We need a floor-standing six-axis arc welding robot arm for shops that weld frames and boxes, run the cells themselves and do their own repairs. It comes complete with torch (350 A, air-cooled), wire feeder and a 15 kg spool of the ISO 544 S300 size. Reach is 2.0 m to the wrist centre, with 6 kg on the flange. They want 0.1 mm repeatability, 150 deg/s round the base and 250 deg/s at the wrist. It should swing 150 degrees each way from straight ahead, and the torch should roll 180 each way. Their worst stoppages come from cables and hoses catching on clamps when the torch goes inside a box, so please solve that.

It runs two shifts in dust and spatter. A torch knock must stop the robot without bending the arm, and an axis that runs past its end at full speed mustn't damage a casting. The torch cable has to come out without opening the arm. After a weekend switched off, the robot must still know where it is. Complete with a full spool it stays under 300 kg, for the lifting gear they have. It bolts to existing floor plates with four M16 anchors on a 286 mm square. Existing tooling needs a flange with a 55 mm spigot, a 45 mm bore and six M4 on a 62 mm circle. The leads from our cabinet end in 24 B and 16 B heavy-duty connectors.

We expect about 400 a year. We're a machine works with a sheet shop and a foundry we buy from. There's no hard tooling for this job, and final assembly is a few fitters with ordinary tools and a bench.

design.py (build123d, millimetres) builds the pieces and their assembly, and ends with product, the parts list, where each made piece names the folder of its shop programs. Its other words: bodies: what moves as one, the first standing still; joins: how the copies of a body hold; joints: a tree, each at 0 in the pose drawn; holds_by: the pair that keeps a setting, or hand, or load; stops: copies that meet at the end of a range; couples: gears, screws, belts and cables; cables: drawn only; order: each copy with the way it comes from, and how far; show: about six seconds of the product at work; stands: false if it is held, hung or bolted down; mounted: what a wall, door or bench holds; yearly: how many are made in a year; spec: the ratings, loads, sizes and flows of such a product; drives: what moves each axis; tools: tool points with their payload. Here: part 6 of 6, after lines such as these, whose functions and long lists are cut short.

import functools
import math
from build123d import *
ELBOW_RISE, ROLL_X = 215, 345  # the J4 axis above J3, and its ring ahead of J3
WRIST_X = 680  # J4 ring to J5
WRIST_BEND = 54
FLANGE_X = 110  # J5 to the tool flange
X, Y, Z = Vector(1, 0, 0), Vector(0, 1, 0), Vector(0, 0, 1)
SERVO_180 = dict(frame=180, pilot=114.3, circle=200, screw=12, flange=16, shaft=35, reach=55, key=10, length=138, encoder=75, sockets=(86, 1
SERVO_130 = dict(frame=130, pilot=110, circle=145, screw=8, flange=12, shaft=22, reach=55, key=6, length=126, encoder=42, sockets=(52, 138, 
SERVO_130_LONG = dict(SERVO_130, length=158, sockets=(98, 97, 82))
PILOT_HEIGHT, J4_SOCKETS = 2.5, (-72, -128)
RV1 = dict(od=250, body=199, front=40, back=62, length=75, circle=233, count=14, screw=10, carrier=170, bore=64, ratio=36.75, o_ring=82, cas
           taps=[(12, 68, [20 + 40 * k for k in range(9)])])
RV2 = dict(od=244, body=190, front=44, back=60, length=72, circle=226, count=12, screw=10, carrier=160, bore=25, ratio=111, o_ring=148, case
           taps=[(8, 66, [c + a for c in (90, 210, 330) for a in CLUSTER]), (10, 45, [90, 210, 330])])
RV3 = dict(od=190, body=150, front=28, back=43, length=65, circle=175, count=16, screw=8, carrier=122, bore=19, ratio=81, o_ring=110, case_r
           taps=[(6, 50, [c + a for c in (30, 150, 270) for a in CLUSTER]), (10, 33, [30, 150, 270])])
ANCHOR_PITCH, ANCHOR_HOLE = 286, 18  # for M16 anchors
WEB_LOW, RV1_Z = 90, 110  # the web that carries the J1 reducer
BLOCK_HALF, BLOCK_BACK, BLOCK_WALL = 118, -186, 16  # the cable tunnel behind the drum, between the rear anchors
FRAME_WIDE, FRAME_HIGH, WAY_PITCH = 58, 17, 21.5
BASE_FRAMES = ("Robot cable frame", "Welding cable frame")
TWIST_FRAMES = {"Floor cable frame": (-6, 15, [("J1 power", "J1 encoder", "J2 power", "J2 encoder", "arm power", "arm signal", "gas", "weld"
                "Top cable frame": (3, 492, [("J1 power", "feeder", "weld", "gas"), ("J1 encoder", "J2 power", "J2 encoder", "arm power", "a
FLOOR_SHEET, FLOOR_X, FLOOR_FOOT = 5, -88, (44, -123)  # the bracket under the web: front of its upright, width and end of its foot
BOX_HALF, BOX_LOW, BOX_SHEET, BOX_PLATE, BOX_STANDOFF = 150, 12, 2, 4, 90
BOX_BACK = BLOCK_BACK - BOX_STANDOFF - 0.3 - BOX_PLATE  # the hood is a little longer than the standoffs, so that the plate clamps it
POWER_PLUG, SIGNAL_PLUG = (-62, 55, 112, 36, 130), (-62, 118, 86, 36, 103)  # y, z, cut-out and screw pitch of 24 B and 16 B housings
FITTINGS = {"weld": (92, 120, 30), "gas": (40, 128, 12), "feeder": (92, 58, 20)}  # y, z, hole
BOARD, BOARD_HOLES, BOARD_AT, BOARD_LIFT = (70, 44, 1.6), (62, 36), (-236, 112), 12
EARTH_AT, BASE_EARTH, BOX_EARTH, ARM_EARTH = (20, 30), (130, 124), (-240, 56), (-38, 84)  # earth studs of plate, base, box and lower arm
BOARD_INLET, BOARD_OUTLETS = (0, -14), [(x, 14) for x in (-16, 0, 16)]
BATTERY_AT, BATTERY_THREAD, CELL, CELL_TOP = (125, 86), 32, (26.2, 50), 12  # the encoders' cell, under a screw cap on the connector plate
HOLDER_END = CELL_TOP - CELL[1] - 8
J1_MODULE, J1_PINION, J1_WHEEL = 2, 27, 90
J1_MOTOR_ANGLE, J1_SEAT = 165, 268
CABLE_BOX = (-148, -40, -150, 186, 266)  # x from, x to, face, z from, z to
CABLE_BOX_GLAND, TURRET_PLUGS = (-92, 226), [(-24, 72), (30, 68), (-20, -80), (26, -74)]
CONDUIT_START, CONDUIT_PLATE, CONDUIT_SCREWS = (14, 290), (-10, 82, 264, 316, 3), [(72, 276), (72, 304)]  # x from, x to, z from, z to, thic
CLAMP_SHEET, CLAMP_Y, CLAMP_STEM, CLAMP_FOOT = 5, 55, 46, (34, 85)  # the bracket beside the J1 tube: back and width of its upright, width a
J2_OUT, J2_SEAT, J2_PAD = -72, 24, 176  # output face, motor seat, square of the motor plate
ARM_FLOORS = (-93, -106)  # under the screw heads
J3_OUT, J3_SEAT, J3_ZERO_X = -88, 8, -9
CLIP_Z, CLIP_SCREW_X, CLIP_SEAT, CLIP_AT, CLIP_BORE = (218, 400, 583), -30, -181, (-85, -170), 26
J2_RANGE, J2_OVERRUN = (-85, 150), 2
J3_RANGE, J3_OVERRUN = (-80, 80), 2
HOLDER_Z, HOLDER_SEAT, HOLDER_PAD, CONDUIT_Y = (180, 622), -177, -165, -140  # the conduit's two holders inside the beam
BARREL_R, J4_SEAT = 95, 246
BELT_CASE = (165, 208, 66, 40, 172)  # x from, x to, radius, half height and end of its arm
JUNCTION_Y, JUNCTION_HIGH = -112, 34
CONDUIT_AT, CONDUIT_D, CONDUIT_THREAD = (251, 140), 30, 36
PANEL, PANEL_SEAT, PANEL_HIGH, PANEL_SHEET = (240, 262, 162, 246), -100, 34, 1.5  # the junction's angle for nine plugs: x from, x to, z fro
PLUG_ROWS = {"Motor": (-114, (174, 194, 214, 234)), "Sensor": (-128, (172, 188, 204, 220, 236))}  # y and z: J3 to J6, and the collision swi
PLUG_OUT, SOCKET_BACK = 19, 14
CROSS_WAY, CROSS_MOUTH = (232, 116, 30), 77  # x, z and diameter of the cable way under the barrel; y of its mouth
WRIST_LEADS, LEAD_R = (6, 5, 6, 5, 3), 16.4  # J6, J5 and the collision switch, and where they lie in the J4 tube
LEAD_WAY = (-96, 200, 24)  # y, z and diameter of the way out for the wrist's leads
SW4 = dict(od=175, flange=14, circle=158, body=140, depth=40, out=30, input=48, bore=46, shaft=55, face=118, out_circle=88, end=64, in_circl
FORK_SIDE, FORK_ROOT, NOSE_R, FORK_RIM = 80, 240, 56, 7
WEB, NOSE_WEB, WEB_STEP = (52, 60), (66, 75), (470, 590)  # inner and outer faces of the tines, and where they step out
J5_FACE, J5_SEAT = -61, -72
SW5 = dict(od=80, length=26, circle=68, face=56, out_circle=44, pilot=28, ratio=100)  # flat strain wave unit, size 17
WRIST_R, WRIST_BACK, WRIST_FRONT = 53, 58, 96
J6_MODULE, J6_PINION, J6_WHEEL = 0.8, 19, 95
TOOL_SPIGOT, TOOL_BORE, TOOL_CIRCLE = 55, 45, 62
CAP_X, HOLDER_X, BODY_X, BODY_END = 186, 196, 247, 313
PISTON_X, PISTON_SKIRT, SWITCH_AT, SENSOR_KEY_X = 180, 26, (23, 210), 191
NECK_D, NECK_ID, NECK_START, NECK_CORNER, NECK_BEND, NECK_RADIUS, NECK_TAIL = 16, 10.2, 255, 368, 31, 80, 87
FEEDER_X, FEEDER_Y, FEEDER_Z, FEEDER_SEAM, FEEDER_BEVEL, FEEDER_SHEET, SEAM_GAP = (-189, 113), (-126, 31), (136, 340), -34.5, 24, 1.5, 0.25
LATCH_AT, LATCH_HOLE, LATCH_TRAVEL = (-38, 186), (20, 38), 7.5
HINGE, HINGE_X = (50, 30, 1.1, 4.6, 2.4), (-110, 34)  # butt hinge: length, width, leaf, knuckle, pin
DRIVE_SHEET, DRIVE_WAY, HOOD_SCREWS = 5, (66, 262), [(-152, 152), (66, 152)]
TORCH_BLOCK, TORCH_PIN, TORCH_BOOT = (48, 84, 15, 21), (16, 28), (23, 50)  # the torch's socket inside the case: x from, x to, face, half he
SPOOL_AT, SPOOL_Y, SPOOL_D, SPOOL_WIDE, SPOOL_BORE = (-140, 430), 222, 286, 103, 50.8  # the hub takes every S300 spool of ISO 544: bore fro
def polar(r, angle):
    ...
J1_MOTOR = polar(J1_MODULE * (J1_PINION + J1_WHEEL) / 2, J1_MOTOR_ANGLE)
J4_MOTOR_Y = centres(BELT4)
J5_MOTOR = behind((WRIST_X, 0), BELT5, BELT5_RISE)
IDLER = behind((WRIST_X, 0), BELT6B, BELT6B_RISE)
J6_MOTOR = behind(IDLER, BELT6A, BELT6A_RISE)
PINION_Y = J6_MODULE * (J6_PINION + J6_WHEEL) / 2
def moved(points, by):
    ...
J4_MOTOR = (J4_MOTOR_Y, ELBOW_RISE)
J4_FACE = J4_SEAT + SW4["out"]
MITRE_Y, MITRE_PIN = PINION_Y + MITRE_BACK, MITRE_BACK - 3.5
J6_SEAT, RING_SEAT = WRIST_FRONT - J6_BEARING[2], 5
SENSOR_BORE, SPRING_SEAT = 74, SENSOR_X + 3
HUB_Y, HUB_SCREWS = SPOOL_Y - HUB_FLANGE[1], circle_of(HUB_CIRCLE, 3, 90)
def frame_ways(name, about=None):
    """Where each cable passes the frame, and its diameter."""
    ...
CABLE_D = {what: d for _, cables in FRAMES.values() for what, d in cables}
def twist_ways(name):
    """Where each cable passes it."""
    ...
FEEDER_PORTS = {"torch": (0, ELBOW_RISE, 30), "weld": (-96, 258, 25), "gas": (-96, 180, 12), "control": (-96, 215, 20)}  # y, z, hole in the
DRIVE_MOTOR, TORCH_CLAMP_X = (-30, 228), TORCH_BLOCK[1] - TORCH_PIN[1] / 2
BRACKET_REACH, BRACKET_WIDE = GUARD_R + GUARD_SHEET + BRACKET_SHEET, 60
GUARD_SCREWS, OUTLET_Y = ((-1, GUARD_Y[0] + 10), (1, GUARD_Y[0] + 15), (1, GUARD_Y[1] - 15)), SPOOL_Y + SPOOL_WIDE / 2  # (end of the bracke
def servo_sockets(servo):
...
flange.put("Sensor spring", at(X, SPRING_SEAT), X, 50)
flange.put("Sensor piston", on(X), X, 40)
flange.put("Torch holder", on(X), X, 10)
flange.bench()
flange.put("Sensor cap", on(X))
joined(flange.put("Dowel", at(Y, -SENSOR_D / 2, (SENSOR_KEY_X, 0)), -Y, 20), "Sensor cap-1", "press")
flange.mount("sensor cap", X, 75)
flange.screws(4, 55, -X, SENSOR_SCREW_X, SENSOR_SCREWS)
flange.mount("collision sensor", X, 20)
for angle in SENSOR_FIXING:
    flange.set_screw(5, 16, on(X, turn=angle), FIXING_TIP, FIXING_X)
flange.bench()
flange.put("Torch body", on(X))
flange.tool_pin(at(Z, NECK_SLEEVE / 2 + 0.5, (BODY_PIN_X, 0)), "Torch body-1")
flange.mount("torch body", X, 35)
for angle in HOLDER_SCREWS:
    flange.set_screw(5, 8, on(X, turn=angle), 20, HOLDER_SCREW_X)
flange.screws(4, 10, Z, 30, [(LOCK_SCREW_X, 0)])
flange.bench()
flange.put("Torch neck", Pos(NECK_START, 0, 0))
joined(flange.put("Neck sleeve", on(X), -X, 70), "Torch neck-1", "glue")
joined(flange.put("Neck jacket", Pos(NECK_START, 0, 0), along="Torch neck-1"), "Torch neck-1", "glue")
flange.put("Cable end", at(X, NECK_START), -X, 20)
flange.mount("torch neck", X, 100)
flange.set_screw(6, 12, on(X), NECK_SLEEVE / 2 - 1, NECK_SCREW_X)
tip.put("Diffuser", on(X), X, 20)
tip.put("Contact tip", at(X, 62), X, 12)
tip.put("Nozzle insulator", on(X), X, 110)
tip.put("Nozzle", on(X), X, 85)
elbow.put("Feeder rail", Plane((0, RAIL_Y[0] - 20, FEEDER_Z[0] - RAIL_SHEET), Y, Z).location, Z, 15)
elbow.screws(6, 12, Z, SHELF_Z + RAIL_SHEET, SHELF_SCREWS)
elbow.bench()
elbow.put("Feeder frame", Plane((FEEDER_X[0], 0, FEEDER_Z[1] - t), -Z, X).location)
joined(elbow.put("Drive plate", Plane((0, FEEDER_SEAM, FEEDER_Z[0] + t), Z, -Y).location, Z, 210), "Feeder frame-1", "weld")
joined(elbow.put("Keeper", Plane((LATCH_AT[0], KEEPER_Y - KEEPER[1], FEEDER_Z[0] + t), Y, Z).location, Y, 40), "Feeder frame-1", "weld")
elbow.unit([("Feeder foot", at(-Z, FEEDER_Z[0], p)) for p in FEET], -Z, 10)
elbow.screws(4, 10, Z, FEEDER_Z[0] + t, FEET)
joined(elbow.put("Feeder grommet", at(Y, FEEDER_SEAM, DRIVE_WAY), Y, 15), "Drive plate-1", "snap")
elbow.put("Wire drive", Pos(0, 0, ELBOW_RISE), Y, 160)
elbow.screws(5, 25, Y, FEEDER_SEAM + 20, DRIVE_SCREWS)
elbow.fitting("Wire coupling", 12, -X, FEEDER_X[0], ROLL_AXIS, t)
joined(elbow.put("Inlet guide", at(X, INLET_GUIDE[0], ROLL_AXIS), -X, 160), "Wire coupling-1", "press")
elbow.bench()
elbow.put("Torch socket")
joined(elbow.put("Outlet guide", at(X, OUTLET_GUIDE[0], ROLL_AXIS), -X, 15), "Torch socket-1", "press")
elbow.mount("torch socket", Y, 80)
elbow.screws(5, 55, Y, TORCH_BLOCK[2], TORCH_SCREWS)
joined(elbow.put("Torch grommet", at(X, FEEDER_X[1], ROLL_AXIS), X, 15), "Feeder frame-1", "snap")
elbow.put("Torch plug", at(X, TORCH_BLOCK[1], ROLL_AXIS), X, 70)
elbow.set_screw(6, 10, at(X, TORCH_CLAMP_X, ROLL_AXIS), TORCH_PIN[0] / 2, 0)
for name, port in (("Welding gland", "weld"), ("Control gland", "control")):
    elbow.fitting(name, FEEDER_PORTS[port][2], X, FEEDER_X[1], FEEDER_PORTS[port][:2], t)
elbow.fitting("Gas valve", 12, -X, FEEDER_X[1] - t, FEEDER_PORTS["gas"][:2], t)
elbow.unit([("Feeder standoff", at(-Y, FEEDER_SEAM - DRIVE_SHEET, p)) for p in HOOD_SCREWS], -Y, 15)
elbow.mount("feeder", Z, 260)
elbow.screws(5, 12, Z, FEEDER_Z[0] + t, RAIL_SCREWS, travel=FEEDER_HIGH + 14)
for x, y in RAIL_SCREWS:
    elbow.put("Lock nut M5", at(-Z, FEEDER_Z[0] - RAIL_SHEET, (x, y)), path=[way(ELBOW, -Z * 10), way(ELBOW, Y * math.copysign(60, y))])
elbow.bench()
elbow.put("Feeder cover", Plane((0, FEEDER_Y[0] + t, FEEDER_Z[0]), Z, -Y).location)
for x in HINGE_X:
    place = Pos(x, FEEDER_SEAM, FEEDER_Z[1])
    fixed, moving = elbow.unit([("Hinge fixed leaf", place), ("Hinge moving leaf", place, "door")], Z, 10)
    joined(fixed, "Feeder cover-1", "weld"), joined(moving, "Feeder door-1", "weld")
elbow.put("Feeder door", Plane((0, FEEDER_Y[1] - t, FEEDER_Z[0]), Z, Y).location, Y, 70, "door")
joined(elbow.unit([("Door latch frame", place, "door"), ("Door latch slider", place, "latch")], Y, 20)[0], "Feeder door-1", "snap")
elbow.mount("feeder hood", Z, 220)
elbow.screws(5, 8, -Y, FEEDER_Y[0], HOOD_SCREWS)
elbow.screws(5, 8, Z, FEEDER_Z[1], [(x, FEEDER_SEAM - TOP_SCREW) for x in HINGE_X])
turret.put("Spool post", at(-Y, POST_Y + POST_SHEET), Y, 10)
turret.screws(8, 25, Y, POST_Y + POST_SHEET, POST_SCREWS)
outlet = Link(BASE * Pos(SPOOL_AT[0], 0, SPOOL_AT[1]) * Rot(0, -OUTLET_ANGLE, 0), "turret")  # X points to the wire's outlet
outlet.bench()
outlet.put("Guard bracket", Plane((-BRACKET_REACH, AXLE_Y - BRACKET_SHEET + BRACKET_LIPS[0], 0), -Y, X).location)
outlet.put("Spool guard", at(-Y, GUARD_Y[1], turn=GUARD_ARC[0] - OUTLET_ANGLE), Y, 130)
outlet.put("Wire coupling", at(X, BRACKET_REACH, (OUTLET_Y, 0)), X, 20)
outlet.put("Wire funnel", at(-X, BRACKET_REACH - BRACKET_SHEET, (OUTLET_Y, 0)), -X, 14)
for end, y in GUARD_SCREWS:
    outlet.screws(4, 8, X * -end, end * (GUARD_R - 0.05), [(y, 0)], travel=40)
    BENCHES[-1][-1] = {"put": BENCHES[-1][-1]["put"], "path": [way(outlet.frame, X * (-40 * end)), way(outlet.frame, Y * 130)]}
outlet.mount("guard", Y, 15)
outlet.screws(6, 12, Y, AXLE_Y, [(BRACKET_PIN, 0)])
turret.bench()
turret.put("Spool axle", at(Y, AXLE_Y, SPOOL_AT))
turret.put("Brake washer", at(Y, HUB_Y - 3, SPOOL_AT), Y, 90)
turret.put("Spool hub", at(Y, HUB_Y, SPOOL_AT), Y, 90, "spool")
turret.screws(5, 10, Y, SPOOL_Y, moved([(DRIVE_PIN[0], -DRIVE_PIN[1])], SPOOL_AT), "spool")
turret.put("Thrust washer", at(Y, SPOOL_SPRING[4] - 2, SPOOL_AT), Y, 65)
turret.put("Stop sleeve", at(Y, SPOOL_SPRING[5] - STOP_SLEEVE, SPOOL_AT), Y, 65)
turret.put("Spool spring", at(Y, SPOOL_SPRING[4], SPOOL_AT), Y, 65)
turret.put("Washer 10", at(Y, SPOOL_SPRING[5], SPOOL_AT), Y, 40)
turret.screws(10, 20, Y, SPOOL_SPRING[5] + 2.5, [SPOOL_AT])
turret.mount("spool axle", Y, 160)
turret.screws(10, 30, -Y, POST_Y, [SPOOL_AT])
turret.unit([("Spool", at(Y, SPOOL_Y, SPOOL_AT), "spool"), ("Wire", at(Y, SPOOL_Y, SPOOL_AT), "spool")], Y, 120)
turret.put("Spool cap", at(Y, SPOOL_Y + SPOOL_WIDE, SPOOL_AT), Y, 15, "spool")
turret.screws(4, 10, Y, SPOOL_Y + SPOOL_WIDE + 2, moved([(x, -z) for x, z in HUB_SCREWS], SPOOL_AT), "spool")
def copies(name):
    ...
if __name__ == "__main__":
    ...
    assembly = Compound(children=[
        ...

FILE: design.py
        *copies("J4 motor plate"),  # J4 motor plate
        *copies("J4 motor stator"),  # J4 motor stator
        *copies("J4 motor rotor"),  # J4 motor rotor
        *copies("Screw M5x20"),  # Screw M5x20
        *copies("J4 small pulley"),  # J4 small pulley
        *copies("Washer 5"),  # Washer 5
        *copies("J4 belt"),  # J4 belt
        *copies("Screw M4x20"),  # Screw M4x20
        *copies("Rear plate"),  # Rear plate
        *copies("J4 tube"),  # J4 tube
        *copies("Lead guide"),  # Lead guide
        *copies("Lead seal"),  # Lead seal
        *copies("Plug panel"),  # Plug panel
        *copies("J3 lead socket"),  # J3 lead socket
        *copies("Motor lead socket"),  # Motor lead socket
        *copies("Sensor lead socket"),  # Sensor lead socket
        *copies("J3 lead plug"),  # J3 lead plug
        *copies("Motor lead plug"),  # Motor lead plug
        *copies("Sensor lead plug"),  # Sensor lead plug
        *copies("Junction cover"),  # Junction cover
        *copies("Lead bush"),  # Lead bush
        *copies("Bonded seal M6"),  # Bonded seal M6
        *copies("Screw M6x30"),  # Screw M6x30
        *copies("Screw M10x35"),  # Screw M10x35
        *copies("Neck"),  # Neck
        *copies("Fork"),  # Fork
        *copies("Screw M8x55"),  # Screw M8x55
        *copies("Dust ring"),  # Dust ring
        *copies("Wrist housing"),  # Wrist housing
        *copies("Wrist bush"),  # Wrist bush
        *copies("End bearing inner"),  # End bearing inner
        *copies("End bearing outer"),  # End bearing outer
        *copies("Ear cap"),  # Ear cap
        *copies("Set screw M4x5"),  # Set screw M4x5
        *copies("J5 reducer housing"),  # J5 reducer housing
        *copies("J5 reducer output"),  # J5 reducer output
        *copies("J5 reducer input"),  # J5 reducer input
        *copies("Screw M3x16"),  # Screw M3x16
        *copies("J6 pinion"),  # J6 pinion
        *copies("Seat shim"),  # Seat shim
        *copies("Small bearing inner"),  # Small bearing inner
        *copies("Small bearing outer"),  # Small bearing outer
        *copies("Pinion spacer"),  # Pinion spacer
        *copies("Mitre shim"),  # Mitre shim
        *copies("Mitre gear"),  # Mitre gear
        *copies("Cross pin"),  # Cross pin
        *copies("Sealing cap"),  # Sealing cap
        *copies("Tool flange"),  # Tool flange
        *copies("J6 bearing inner"),  # J6 bearing inner
        *copies("J6 bearing outer"),  # J6 bearing outer
        *copies("J6 wheel"),  # J6 wheel
        *copies("J6 spring"),  # J6 spring
        *copies("J6 split ring"),  # J6 split ring
        *copies("Gear sleeve"),  # Gear sleeve
        *copies("Washer M3"),  # Washer M3
        *copies("Screw M3x20"),  # Screw M3x20
        *copies("Bearing ring"),  # Bearing ring
        *copies("Screw M3x12"),  # Screw M3x12
        *copies("J6 seal"),  # J6 seal
        *copies("J5 shaft"),  # J5 shaft
        *copies("J5 seat"),  # J5 seat
        *copies("Plain pulley 30T"),  # Plain pulley 30T
        *copies("Wrist motor plate"),  # Wrist motor plate
        *copies("Wrist motor stator"),  # Wrist motor stator
        *copies("Wrist motor rotor"),  # Wrist motor rotor
        *copies("Pulley 30T"),  # Pulley 30T
        *copies("Pulley 15T"),  # Pulley 15T
        *copies("J5 belt"),  # J5 belt
        *copies("J5 bearing inner"),  # J5 bearing inner
        *copies("J5 bearing outer"),  # J5 bearing outer
        *copies("Trunnion"),  # Trunnion
        *copies("Mitre shaft"),  # Mitre shaft
        *copies("Pulley 56T"),  # Pulley 56T
        *copies("Idler seat"),  # Idler seat
        *copies("Idler shaft"),  # Idler shaft
        *copies("Pulley 60T"),  # Pulley 60T
        *copies("Pulley 16T"),  # Pulley 16T
        *copies("J6 first belt"),  # J6 first belt
        *copies("J6 second belt"),  # J6 second belt
        *copies("Left cover"),  # Left cover
        *copies("Screw M4x14"),  # Screw M4x14
        *copies("Right cover"),  # Right cover
        *copies("Tool pin"),  # Tool pin
        *copies("Torch adapter"),  # Torch adapter
        *copies("Sensor housing"),  # Sensor housing
        *copies("Crash switch"),  # Crash switch
        *copies("Sensor spring"),  # Sensor spring
        *copies("Sensor piston"),  # Sensor piston
        *copies("Torch holder"),  # Torch holder
        *copies("Sensor cap"),  # Sensor cap
        *copies("Dowel"),  # Dowel
        *copies("Screw M4x55"),  # Screw M4x55
        *copies("Set screw M5x16"),  # Set screw M5x16
        *copies("Torch body"),  # Torch body
        *copies("Set screw M5x8"),  # Set screw M5x8
        *copies("Torch neck"),  # Torch neck
        *copies("Neck sleeve"),  # Neck sleeve
        *copies("Neck jacket"),  # Neck jacket
        *copies("Cable end"),  # Cable end
        *copies("Set screw M6x12"),  # Set screw M6x12
        *copies("Diffuser"),  # Diffuser
        *copies("Contact tip"),  # Contact tip
        *copies("Nozzle insulator"),  # Nozzle insulator
        *copies("Nozzle"),  # Nozzle
        *copies("Feeder rail"),  # Feeder rail
        *copies("Feeder frame"),  # Feeder frame
        *copies("Drive plate"),  # Drive plate
        *copies("Keeper"),  # Keeper
        *copies("Feeder foot"),  # Feeder foot
        *copies("Feeder grommet"),  # Feeder grommet
        *copies("Wire drive"),  # Wire drive
        *copies("Wire coupling"),  # Wire coupling
        *copies("Inlet guide"),  # Inlet guide
        *copies("Torch socket"),  # Torch socket
        *copies("Outlet guide"),  # Outlet guide
        *copies("Screw M5x55"),  # Screw M5x55
        *copies("Torch grommet"),  # Torch grommet
        *copies("Torch plug"),  # Torch plug
        *copies("Set screw M6x10"),  # Set screw M6x10
        *copies("Welding gland"),  # Welding gland
        *copies("Panel nut M25"),  # Panel nut M25
        *copies("Control gland"),  # Control gland
        *copies("Gas valve"),  # Gas valve
        *copies("Feeder standoff"),  # Feeder standoff
        *copies("Lock nut M5"),  # Lock nut M5
        *copies("Feeder cover"),  # Feeder cover
        *copies("Hinge fixed leaf"),  # Hinge fixed leaf
        *copies("Hinge moving leaf"),  # Hinge moving leaf
        *copies("Feeder door"),  # Feeder door
        *copies("Door latch frame"),  # Door latch frame
        *copies("Door latch slider"),  # Door latch slider
        *copies("Spool post"),  # Spool post
        *copies("Guard bracket"),  # Guard bracket
        *copies("Spool guard"),  # Spool guard
        *copies("Wire funnel"),  # Wire funnel
        *copies("Spool axle"),  # Spool axle
        *copies("Brake washer"),  # Brake washer
        *copies("Spool hub"),  # Spool hub
        *copies("Screw M5x10"),  # Screw M5x10
        *copies("Thrust washer"),  # Thrust washer
        *copies("Stop sleeve"),  # Stop sleeve
        *copies("Spool spring"),  # Spool spring
        *copies("Washer 10"),  # Washer 10
        *copies("Screw M10x20"),  # Screw M10x20
        *copies("Screw M10x30"),  # Screw M10x30
        *copies("Spool"),  # Spool
        *copies("Wire"),  # Wire
        *copies("Spool cap"),  # Spool cap
    ])


def hinge(name, on_body, moves, frame, p, axis, span=None, **more):
    return {"name": name, "type": "hinge", "on": on_body, "moves": moves, "at": point(frame, p), "axis": way(frame, axis), **({"range": list(span)} if span else {}), **more}


def belted(follows, drive, driven, driver, belt_name):
    return {"follows": follows, "drive": drive, "between": [driven, driver], "belt": f"{belt_name}-1"}


def reduced(follows, joint, ratio, fixed):
    return {"follows": follows, "drive": joint, "ratio": ratio, "between": [f"{joint} reducer input-1", f"{joint} reducer {fixed}-1"], "unit": True}


def drive(joint, motor, copy, rated, peak, speed, **more):
    return {"joint": joint, "by": [f"{motor} stator-{copy}", f"{motor} rotor-{copy}"], "rated": rated, "peak": peak, "speed": speed, "brake": True, **more}


def cable(d, *stations, finish="black rubber"):
    """Stations are (link, point, heading); without a heading it runs on from the last station to the next.
    Single cores and the ribs of the conduit aren't drawn."""
    places, through = [Vector(point(link.frame, p)) for link, p, *_ in stations], []
    for k, (link, p, *heading) in enumerate(stations):
        along = Vector(way(link.frame, Vector(heading[0]))) if heading else places[k + 1] - places[k - 1]
        through.append([link.body, point(link.frame, p), [round(c, 4) for c in along.normalized()]])
    return {"d": d, "finish": finish, "through": through}


# The welding cable twists on the J1 axis, and the others stand round it at these angles
LANES = {"J1 power": 170, "J1 encoder": 210, "J2 power": 250, "J2 encoder": 290, "arm power": 335, "arm signal": 22, "gas": 58, "feeder": 120}
LANE_GAP, LANE_Z = 2, (90, 434)  # their distance from it, and the heights between which all run straight
DIPS = {"weld": [(-155, 61, 63), (-120, 38, 25)]}  # the thick cable's way from the bulkhead down to the floor frame
# Each cable's bend from the floor frame into its lane, and from its lane to the top frame
TWIST_BENDS = {"J1 power": ([(-33, -43, 27), (-18, -7, 61)], (-20, 17, 475)), "J1 encoder": ([(-34, -37, 40)], (-18, 10, 489)), "J2 power": ([(-17, -23, 32)], (-8, 5, 489)),
               "J2 encoder": ([(-12, -19, 23)], (2, 5, 488)), "arm power": ([(-9, -3, 34)], (13, 8, 489)), "arm signal": ([(-4, 10, 27)], (25, 19, 491)),
               "gas": ([(-14, 19, 20)], (15, 23, 476)), "weld": ([(-34, 25, 24), (-8, 9, 51)], (3, 16, 475)), "feeder": ([(-25, 34, 33)], (-9, 23, 476))}
# Its fixed way down from the top frame, between the two motors
DROPS = {"J1 power": [(-25, 100, 481), (-30, 119, 447), (-14, 122, 419), (43, 103, 382), (36, 50, 357)],
         "J1 encoder": [(-21, 111, 481), (-30, 131, 442), (-16, 126, 409), (36, 96, 376), (20, 36, 371)],
         "J2 power": [(-12, 99, 500), (-9, 114, 472), (7, 112, 441)],
         "J2 encoder": [(4, 124, 492), (24, 178, 447)],
         "arm power": [(18, 119, 488), (29, 136, 432), (43, 114, 370), (54, 72, 322), (51, 21, 294)],
         "arm signal": [(33, 118, 488), (42, 134, 433), (53, 107, 375), (56, 54, 326), (41, 4, 304)],
         "gas": [(14, 114, 469), (0, 131, 412), (-14, 111, 343), (-24, 63, 291), (-29, 8, 273)],
         "weld": [(4, 123, 471), (-2, 144, 418), (-13, 129, 351), (-28, 93, 301), (-39, 42, 282)],
         "feeder": [(-18, 117, 456), (-18, 141, 396), (-34, 117, 327), (-43, 73, 298), (-33, 14, 309)]}
# How the lead of each plug bends away in the junction, row by row
LEAD_BENDS = {"Motor": [[(226, -110, 162), (229, -98, 129)], [(223, -118, 173), (244, -106, 134)], [(217, -104, 205)], [(231, -112, 229)]],
              "Sensor": [[(220, -124, 151), (237, -99, 120)], [(216, -127, 167), (236, -101, 140)], [(216, -105, 196)], [(231, -123, 219)], [(224, -122, 215)]]}


def through_base(start, name, heading=X):
    """From the back of a connector through the bulkhead to the floor frame, free up the J1 axis to the top frame, and down again on the turret."""
    y, z, _ = {**frame_ways(BASE_FRAMES[0]), **frame_ways(BASE_FRAMES[1])}[name]
    floor, (top_x, top_z), (rise, arch) = *(twist_ways(frame)[name] for frame in TWIST_FRAMES), TWIST_BENDS[name]
    lane = polar((CABLE_D["weld"] + CABLE_D[name]) / 2 + LANE_GAP, LANES[name]) if name in LANES else (0, 0)
    return [(base, (BOX_BACK + 13, *start), heading), (base, (FRAME_X, y, z), X), (base, (BLOCK_BACK, y, z), X), *((base, p) for p in DIPS.get(name, [])),
            *((base, (FLOOR_X + x, *floor), X) for x in (0, FRAME_HIGH)), *((base, p) for p in rise), (base, (*lane, LANE_Z[0]), Z),
            (turret, (*lane, LANE_Z[1]), Z), (turret, arch), *((turret, (top_x, CLAMP_Y + y, top_z), Y) for y in (0, FRAME_HIGH)), *((turret, p) for p in DROPS[name])]


def from_plug(kind, row):
    y, rows = PLUG_ROWS[kind]
    return [(elbow, (PANEL[1] - PLUG_OUT, y, rows[row]), -X), *((elbow, p) for p in LEAD_BENDS[kind][row])]


def cores(kind, row):
    """From the conduit's end, side by side behind the sockets, to the back of one."""
    (y, rows), back = PLUG_ROWS[kind], PANEL[1] + SOCKET_BACK
    rise = [(elbow, (back + 9 + 3 * (row - k), y, rows[k] - 9), Z) for k in sorted({0, row})]
    return [(elbow, (CONDUIT_AT[0] + 3 * row - 6, JUNCTION_Y - 22, CONDUIT_AT[1] + (y + 121) / 2), (1, 1.2, 0.1)), *rise, (elbow, (back, y, rows[row]), -X)]


def socket(motor, servo, which, body):
    z, _, reach = servo_sockets(servo)[which]
    return Link(PLACES[f"{motor} stator"][0], body), (reach - 11, 0, z), -X


def clipped(dx, dy):
    """Through the turret's cable box and its gland, in a loop past J2 and up the clips of the lower arm."""
    (x, z), (cx, cy) = CABLE_BOX_GLAND, CLIP_AT
    return [(turret, (dx - 26, -54, 296 + dy), (-0.4, -1, 0.15)), (turret, (x + 4 + dx, -92 + dy, 268), (-0.2, -0.1, -1)), (turret, (x + dx, CABLE_BOX[2] + 8, z + dy), -Y), (turret, (x + dx, CABLE_BOX[2] - 20, z + dy), -Y),
            (turret, (-25, dx - 238, 238 + dy), (1, -0.1, 0.2)), (turret, (92 + dy, dx - 228, 320), (0.25, 0.15, 1)), *((arm, (cx + dx, cy + dy, level), Z) for level in CLIP_Z)]


def port(name):
    y, z, _ = FEEDER_PORTS[name]
    return elbow, (FEEDER_X[1] + 13, y, z), -X


def across_elbow(dx, dz):
    x, z, _ = CROSS_WAY
    return [(elbow, (x + dx, y, z + dz), Y) for y in (-56, CROSS_MOUTH + 3)]


def through_j4(k, kind, row):
    """From the junction out at the back, and along the J4 tube outside the torch cable's liner, where it twists."""
    (dy, dz), (u, v), (y, z, _) = lead_place(k), polar(LEAD_R, 130 + 25 * k), LEAD_WAY
    return [*from_plug(kind, row), (elbow, (206, y + dy, z + dz), -X), (elbow, (184, y + dy, z + dz), -X), (elbow, (135, -50, ELBOW_RISE + v - 6), (-0.2, 1, 0.1)),
            (elbow, (GUIDE_X, u, ELBOW_RISE + v), X), (elbow, (J4_FACE, u, ELBOW_RISE + v), X), (fore, (FORK_ROOT, u, v), X)]


def earth_lead(*stations):
    return cable(4, *stations, finish="green plastic")


def from_outlet(x):
    return outlet, (x, OUTLET_Y, 0), X


# 2 m of wire conduit: its couplings lie 1.6 m apart at most over the ranges of J2 and J3, and the rest goes into its two bends
WIRE_LOOP = [(turret, (-640, 195, 710)), (turret, (-980, -60, 1035)), (elbow, (-390, -25, 185))]
COPPER, BOARD_TOP, BASE_TAG = "copper", FLOOR_Z + BOARD_LIFT + BOARD[2], (BLOCK_BACK - 2.8, BASE_EARTH[0], BASE_EARTH[1] - 20)
CABLES = [
    # J1 and J2, power and encoder; all that passes J1, welding cable and gas hose too, is made for a torsion of 360 deg a metre
    cable(11, *through_base((-90, 52), "J1 power"), socket("J1 motor", SERVO_130_LONG, 0, "turret")),
    cable(7, *through_base((-84, 114), "J1 encoder"), socket("J1 motor", SERVO_130_LONG, 1, "turret")),
    cable(11, *through_base((-58, 52), "J2 power"), socket("J2 motor", SERVO_180, 0, "turret")),
    cable(7, *through_base((-56, 114), "J2 encoder"), socket("J2 motor", SERVO_180, 1, "turret")),
    # the arm's power and signal cables, and the conduit that takes them to the junction
    cable(14, *through_base((-28, 52), "arm power"), (turret, (CONDUIT_START[0] + 3, -56, CONDUIT_START[1] - 4), -Y)),
    cable(10, *through_base((-30, 114), "arm signal"), (turret, (CONDUIT_START[0] - 2, -56, CONDUIT_START[1] + 8), -Y)),
    cable(CONDUIT_D, *((turret, (CONDUIT_START[0], y, CONDUIT_START[1]), -Y) for y in (-55, -78)), (turret, (74, -150, 298)), (turret, (150, -170, 352)), (arm, (30, -166, 30)),
          *((arm, (0, CONDUIT_Y, z), Z) for z in HOLDER_Z), (arm, (14, -164, 735)), (elbow, (100, -198, 24)), (elbow, (205, -236, 98)),
          *((elbow, (CONDUIT_AT[0], JUNCTION_Y - JUNCTION_HIGH + y, CONDUIT_AT[1]), Y) for y in (-10, 12))),
    *(cable(3, *cores(kind, row)) for kind, (_, rows) in PLUG_ROWS.items() for row in range(len(rows))),  # their cores, six to a socket
    # J3 and J4
    cable(6, *from_plug("Motor", 0), across_elbow(-5, -4)[0]),  # the jacket of the thick lead ends at the junction
    cable(11, *across_elbow(-5, -4), (elbow, (222, 118, 68)), (elbow, (190, 78, 8)), socket("J3 motor", SERVO_130, 0, "elbow")),
    cable(7, *from_plug("Sensor", 0), *across_elbow(5, -6), (elbow, (228, 122, 84)), (elbow, (165, 150, 14)), socket("J3 motor", SERVO_130, 1, "elbow")),
    cable(6, *from_plug("Motor", 1), *across_elbow(6, 3), (elbow, (256, 114, 130)), (elbow, (BELT_CASE[1] - J4_SOCKETS[0], J4_MOTOR_Y, ELBOW_RISE - 40), Z)),
    cable(5, *from_plug("Sensor", 1), *across_elbow(-2, 7), (elbow, (264, 122, 126)), (elbow, (BELT_CASE[1] - J4_SOCKETS[1], J4_MOTOR_Y, ELBOW_RISE - 40), Z)),
    # J5, J6 and the collision switch
    cable(6, *through_j4(0, "Motor", 3), (fore, (J6_MOTOR[0], -14, J6_MOTOR[1] - 20), Z)),
    cable(5, *through_j4(1, "Sensor", 3), (fore, (J6_MOTOR[0], -34, J6_MOTOR[1] - 20), Z)),
    cable(6, *through_j4(2, "Motor", 2), (fore, (J5_MOTOR[0] - 30, -14, 12), X), (fore, (J5_MOTOR[0], -6, J5_MOTOR[1] - 20), Z)),
    cable(5, *through_j4(3, "Sensor", 2), (fore, (J5_MOTOR[0] - 40, -12, 20)), (fore, (J5_MOTOR[0], 34, J5_MOTOR[1] - 20), Z)),
    cable(3, *through_j4(4, "Sensor", 4), (fore, (WRIST_X - 110, -10, -12), X), (wrist, (WRIST_BACK, -9, -11), X), (flange, (SPRING_SEAT, -12, -7), X), (flange, (SPRING_SEAT + 18, *polar(SWITCH_AT[0] - 4, SWITCH_AT[1])), (1, -0.9, -0.5))),
    # welding current, gas and the feeder's control
    cable(16, *through_base(FITTINGS["weld"][:2], "weld", (0.25, -0.44, -0.9)), *clipped(-4.5, 0), (elbow, (-128, -178, -40)), (elbow, (-60, -186, 160)), (elbow, (FEEDER_X[1] + 6, -196, 242), X), (elbow, (FEEDER_X[1] + 62, -146, 256), Y), port("weld"),
          (elbow, (FEEDER_X[1] - 12, *FEEDER_PORTS["weld"][:2]), -X), (elbow, (DRIVE_WAY[0] - 3, FEEDER_SEAM - 2, DRIVE_WAY[1] + 2), Y), (elbow, (DRIVE_WAY[0] - 4, 4, ELBOW_RISE + TORCH_BLOCK[3]), -Z)),
    cable(6, *through_base(FITTINGS["gas"][:2], "gas"), *clipped(3.5, -8.5), (elbow, (-36, -246, -98)), (elbow, (8, -246, 36)), (elbow, (96, -214, 124)), (elbow, (152, -126, 176), (0.1, 1, 0.2)), port("gas")),
    cable(8, *through_base(FITTINGS["feeder"][:2], "feeder"), *clipped(8, 2), (elbow, (-42, -238, -92)), (elbow, (2, -238, 42)), (elbow, (92, -208, 132)), (elbow, (158, -132, 205), (0.1, 1, 0.4)), port("control"),
          (elbow, (FEEDER_X[1] - 12, *FEEDER_PORTS["control"][:2]), -X), (elbow, (DRIVE_MOTOR[0] + 31, -96, DRIVE_MOTOR[1]), -X)),
    # inside the feeder
    cable(5, (elbow, (FEEDER_X[1] - 25, -83, 180), Y), (elbow, (82, -62, 228)), (elbow, (DRIVE_WAY[0] + 7, FEEDER_SEAM - 2, DRIVE_WAY[1] - 5), Y), (elbow, (DRIVE_WAY[0] + 11, -8, ELBOW_RISE + TORCH_BLOCK[3]), -Z)),
    cable(3, (elbow, (DRIVE_MOTOR[0] + 31, -106, DRIVE_MOTOR[1]), X), (elbow, (FEEDER_X[1] - 47, -96, 192), -Z)),
    # wire: off the spool, along its conduit, through the rolls and the torch cable, and out of the tip
    cable(1.2, from_outlet(126), from_outlet(BRACKET_REACH + 20), finish=COPPER),
    cable(11, from_outlet(BRACKET_REACH + 26), *WIRE_LOOP, (elbow, (FEEDER_X[0] - 26, 0, ELBOW_RISE), X)),
    cable(1.2, (elbow, (FEEDER_X[0] - 20, 0, ELBOW_RISE), X), (elbow, (TORCH_BLOCK[1] + TORCH_BOOT[1], 0, ELBOW_RISE), X), finish=COPPER),
    cable(22, (elbow, (TORCH_BLOCK[1] + TORCH_BOOT[1], 0, ELBOW_RISE), X), (elbow, (J4_FACE, 0, ELBOW_RISE), X), (fore, (WRIST_X - 110, 0, 0), X), (wrist, (WRIST_BACK, 0, 0), X), (flange, (BODY_X - 25, 0, 0), X)),
    cable(4, (flange, (BODY_X - 25, 0, 0), X), (flange, (NECK_CORNER - 22, 0, 0), X), (tip, (22 - NECK_TAIL, 0, 0), X), (tip, (54, 0, 0), X), finish="steel"),  # the liner
    cable(1.2, (tip, (54, 0, 0), X), (tip, (118, 0, 0), X), finish=COPPER),
    # protective earth
    earth_lead((base, (BOX_BACK + 13, -14, POWER_PLUG[1] - 8), X), (base, (BOX_BACK + 30, -22, 36)), (base, (BOX_BACK + BOX_PLATE + 2.8, EARTH_AT[0] - 20, EARTH_AT[1]), Y)),

    earth_lead((base, (BOX_BACK + BOX_PLATE + 2.8, EARTH_AT[0] - 20, EARTH_AT[1]), (1, -1, 2)), (base, (-245, 10, 100)), (base, (-232, 60, 142)), (base, (BLOCK_BACK - 20, 118, 122)), (base, BASE_TAG, (1, 0.3, 0))),
    earth_lead((base, (BOX_BACK + BOX_PLATE + 2.8, EARTH_AT[0] - 20, EARTH_AT[1]), (1, -1, 0)), (base, (BOX_EARTH[0] - 6, 2, FLOOR_Z + 8)), (base, (BOX_EARTH[0], BOX_EARTH[1] - 20, FLOOR_Z + 2.8), Y)),
    earth_lead((arm, (-15, CONDUIT_Y, HOLDER_Z[0] - 30), (-1, 1, -1)), (arm, (ARM_EARTH[0], ARM_FLOORS[0] - 4.8, ARM_EARTH[1] + 20), -Z)),
    # encoder back-up
    *(cable(1.2, (base, (BOX_BACK - HOLDER_END, BATTERY_AT[0] + pole, BATTERY_AT[1]), X), (base, (-222, BATTERY_AT[0] + pole - 14, 62), (0, -1, -1.5)), (base, (*moved([BOARD_INLET], (BOARD_AT[0] + pin, BOARD_AT[1]))[0], BOARD_TOP + 1), -Z), finish=finish)
      for pole, pin, finish in ((-8, 0, "red plastic"), (8, 2.5, "black plastic"))),
    *(cable(3, (base, (BOARD_AT[0] + x, BOARD_AT[1] + y, BOARD_TOP + 1), Z), (base, (x / 2 - 252, 95, 70)), (base, (x / 4 - 250, 10, 90)),
            (base, (BOX_BACK + 13, SIGNAL_PLUG[0] + 30 + x / 4, SIGNAL_PLUG[1] + 10), -X), finish="red plastic") for x, y in BOARD_OUTLETS),
]

product = {
    "name": "Six-axis hollow-wrist arc welding robot, 2.0 m, 6 kg",
    "yearly": 400,
    "pieces": PIECES,
    "bodies": BODIES,
    "joins": JOINS,
    "joints": [  # J1, J2 and J3 have stops with folding steel buffers just beyond their ranges; J4 to J6 are limited by the controller alone
        hinge("J1", "base", "turret", BASE, (0, 0, RV1_Z + 30), Z, (-175, 175)),
        hinge("J2", "turret", "lower arm", ARM, (0, J2_OUT + 30, 0), Y, J2_RANGE),
        hinge("J3", "lower arm", "elbow", ELBOW, (0, J3_OUT + 25, 0), Y, J3_RANGE),
        hinge("J4", "elbow", "forearm", ELBOW, (J4_FACE - 12, 0, ELBOW_RISE), X, (-150, 150)),
        hinge("J5", "forearm", "wrist", WRIST, (0, 0, 0), Y, (-105 - WRIST_BEND, 130 - WRIST_BEND)),
        hinge("J6", "wrist", "flange", WRIST, (J6_SEAT + 6, 0, 0), X, (-220, 220)),
        hinge("J1 wheel", "turret", "J1 wheel", BASE, (0, 0, RV1_Z + 50), Z),
        hinge("J1 rotor", "turret", "J1 rotor", BASE, (*J1_MOTOR, J1_SEAT + 8), Z),
        hinge("J2 rotor", "turret", "J2 rotor", ARM, (0, J2_SEAT + 8, 0), Y),
        hinge("J3 rotor", "elbow", "J3 rotor", ELBOW, (0, J3_SEAT + 8, 0), Y),
        hinge("J4 input", "elbow", "J4 input", ELBOW, (J4_SEAT - 20, 0, ELBOW_RISE), X),
        hinge("J4 rotor", "elbow", "J4 rotor", ELBOW, (BELT_CASE[1] + 4, *J4_MOTOR), X),
        hinge("J5 input", "forearm", "J5 input", FORE, (WRIST_X, J5_SEAT + 2, 0), Y),
        hinge("J5 rotor", "forearm", "J5 rotor", FORE, (J5_MOTOR[0], 4 - WEB[1], J5_MOTOR[1]), Y),
        hinge("J6 pinion", "wrist", "J6 pinion", WRIST, (40, PINION_Y, 0), X),
        hinge("J6 input", "wrist", "J6 input", WRIST, (0, MITRE_Y + 8, 0), Y),
        hinge("J6 idler", "forearm", "J6 idler", FORE, (IDLER[0], WEB[1] - 8, IDLER[1]), Y),
        hinge("J6 rotor", "forearm", "J6 rotor", FORE, (J6_MOTOR[0], WEB[1] - 4, J6_MOTOR[1]), Y),
        hinge("spool", "turret", "spool", BASE, (SPOOL_AT[0], HUB_Y + 25, SPOOL_AT[1]), Y, holds_by=["Brake washer-1", "Spool hub-1"]),
        # wide open, the door lies past centre on the heads of the cover's two top screws
        hinge("door", "elbow", "door", ELBOW, (HINGE_X[0], FEEDER_SEAM, FEEDER_Z[1] + HINGE[3] / 2), X, (0, 178), holds_by=["Door latch slider-1", "Keeper-1"], after={"latch": LATCH_TRAVEL}),
        {"name": "latch", "type": "slide", "on": "door", "moves": "latch", "at": point(ELBOW, (LATCH_AT[0], FEEDER_Y[1] - 5, LATCH_AT[1])), "axis": [0, 0, 1], "range": [0, LATCH_TRAVEL],
         "holds_by": ["Door latch slider-1", "Door latch frame-1"]},
    ],
    "stops": [{"joint": "J3", "at": J3_RANGE[end] + side * J3_OVERRUN, "between": [f"J3 buffer-{end + 1}", "Lower arm-1"]} for end, side in enumerate((-1, 1))],
    "couples": [
        reduced("J1 wheel", "J1", -RV1["ratio"], "carrier"),
        {"follows": "J1 rotor", "drive": "J1 wheel", "ratio": -J1_WHEEL / J1_PINION, "between": ["J1 pinion-1", "J1 wheel-1"]},
        reduced("J2 rotor", "J2", RV2["ratio"], "carrier"),
        reduced("J3 rotor", "J3", -RV3["ratio"], "carrier"),
        reduced("J4 input", "J4", -SW4["ratio"], "output"),
        belted("J4 rotor", "J4 input", "J4 small pulley-1", "J4 large pulley-1", "J4 belt"),
        reduced("J5 input", "J5", SW5["ratio"] + 1, "housing"),
        belted("J5 rotor", "J5 input", DRIVERS["J5 rotor"], J5_WHEEL, "J5 belt"),
        {"follows": "J6 pinion", "drive": "J6", "ratio": -J6_WHEEL / J6_PINION, "between": ["J6 pinion-1", "J6 wheel-1"]},
        {"follows": "J6 input", "drive": "J6 pinion", "ratio": -1, "between": ["Mitre gear-2", "Mitre gear-1"]},
        belted("J6 idler", "J6 input", IDLER_PULLEYS[1], J6_WHEEL_PULLEY, "J6 second belt"),
        belted("J6 rotor", "J6 idler", DRIVERS["J6 rotor"], IDLER_PULLEYS[0], "J6 first belt"),
    ],
    "drives": [  # the motor's torque times ratio and efficiency, or what the reducer or the mitre gears bear if that is less
        drive("J1", "J1 motor", 1, 620, 1860, 172.1),
        drive("J2", "J2 motor", 1, 1020, 2695, 135.1),
        drive("J3", "J3 motor", 1, 310, 930, 259.3),
        drive("J4", "J4 motor", 1, 85, 255, 294.1),
        drive("J5", "Wrist motor", 1, 16, 34, 294.1),
        drive("J6", "Wrist motor", 2, 5.8, 14, 426.7, **{"with": "J5"}),
    ],
    "tools": [{"on": "Tool flange-1", "at": point(WRIST, (FLANGE_X, 0, 0)), "payload_kg": 6}],
    # Rails, all from the cabinet and the power source, which are left out; the cabinet's stop chain cuts the drives and drops the brakes.
    # - Drives, 220 V three-phase, each limited by its servo amplifier behind the cabinet's breaker,
    #   on the 24 B plug (40 A contacts): J1 10 A, 30 peak, and J2 13 A, 39 peak, each by its own 4 x 2.5 mm2 cable;
    #   J3 7.5 A, 22 peak, J4 2.8 A, 8 peak, J5 and J6 1 A each, 3 peak, by the arm's power cable to a six-pole socket each in the junction (three phases, earth, brake), and from there by a plugged lead.
    # - Protective earth: from the 24 B plug to studs on connector plate, base and box, by a core of the arm's power cable to a stud in the lower arm,
    #   and by a core in each motor's power cable to the link whose bare seat it is screwed to.
    # - Brakes, 24 V, 4 A in all, a relay output each: a pair in each motor's power cable.
    # - Encoders, 5 V 1 A, a drive input each, on the 16 B plug: J1 and J2 by their own cables, J3 to J6 by the arm's signal cable, a six-pole socket in the junction (supply, data, back-up) and a lead each.
    # - Encoder back-up, 3.6 V 0.3 mA: cell, battery board, and three outlets to the encoder pairs at the 16 B plug.
    #   The cell is changed from outside, with the power on or off: 0.47 F on the board lasts 13 minutes.
    # - Collision switch, 24 V 10 mA, closed at rest: a safety input, by the arm's signal cable, the junction's ninth socket and its own lead.
    # - Welding current, 12 to 38 V 350 A: base socket, 50 mm2 cable, feeder, torch cable, tip; it returns by the work's clamp.
    #   Sockets, wire couplings, drive plate, neck sleeve and jacket insulate it from the arm and the work.
    # - Feeder motor (24 V 3.5 A), its encoder and the gas valve (24 V 0.2 A): the power source's outputs, by the control cable.
    # - Shielding gas, 20 l/min: base coupling, hose, valve, torch socket, torch cable, neck, diffuser, nozzle.
    "cables": CABLES,
    "order": BENCHES[0],
    "show": [
        {"move": {"J1": -30, "J2": 28, "J3": 12, "J4": 35, "J5": -25, "J6": -120}, "seconds": 1.5},
        {"move": {"J1": -8, "J2": 22, "J3": 20, "J4": 10, "J5": -32, "J6": -30, "spool": 90}, "seconds": 1.2, "steady": True},
        {"move": {"J1": 30, "J2": 28, "J3": 12, "J4": -35, "J5": -25, "J6": 120, "spool": 220}, "seconds": 1.8, "steady": True},
        {"move": {"J1": 0, "J2": 0, "J3": 0, "J4": 0, "J5": 0, "J6": 0}, "seconds": 1.5},
    ],
    "stands": False,
    "mounted": ["Base-1"],
    "spec": {"grams": 259000,
             "flows": [{"of": "argon", "bar": 0.3, "in": point(WRIST, (BODY_X - 23, 0, 0)), "out": point(TIP, (100, 5.5, 0)), "bore": 1}],
             "mates": [["Tool flange-1", f"PCD {TOOL_CIRCLE}"], ["Base-1", f"holes {ANCHOR_PITCH}"]]},
}
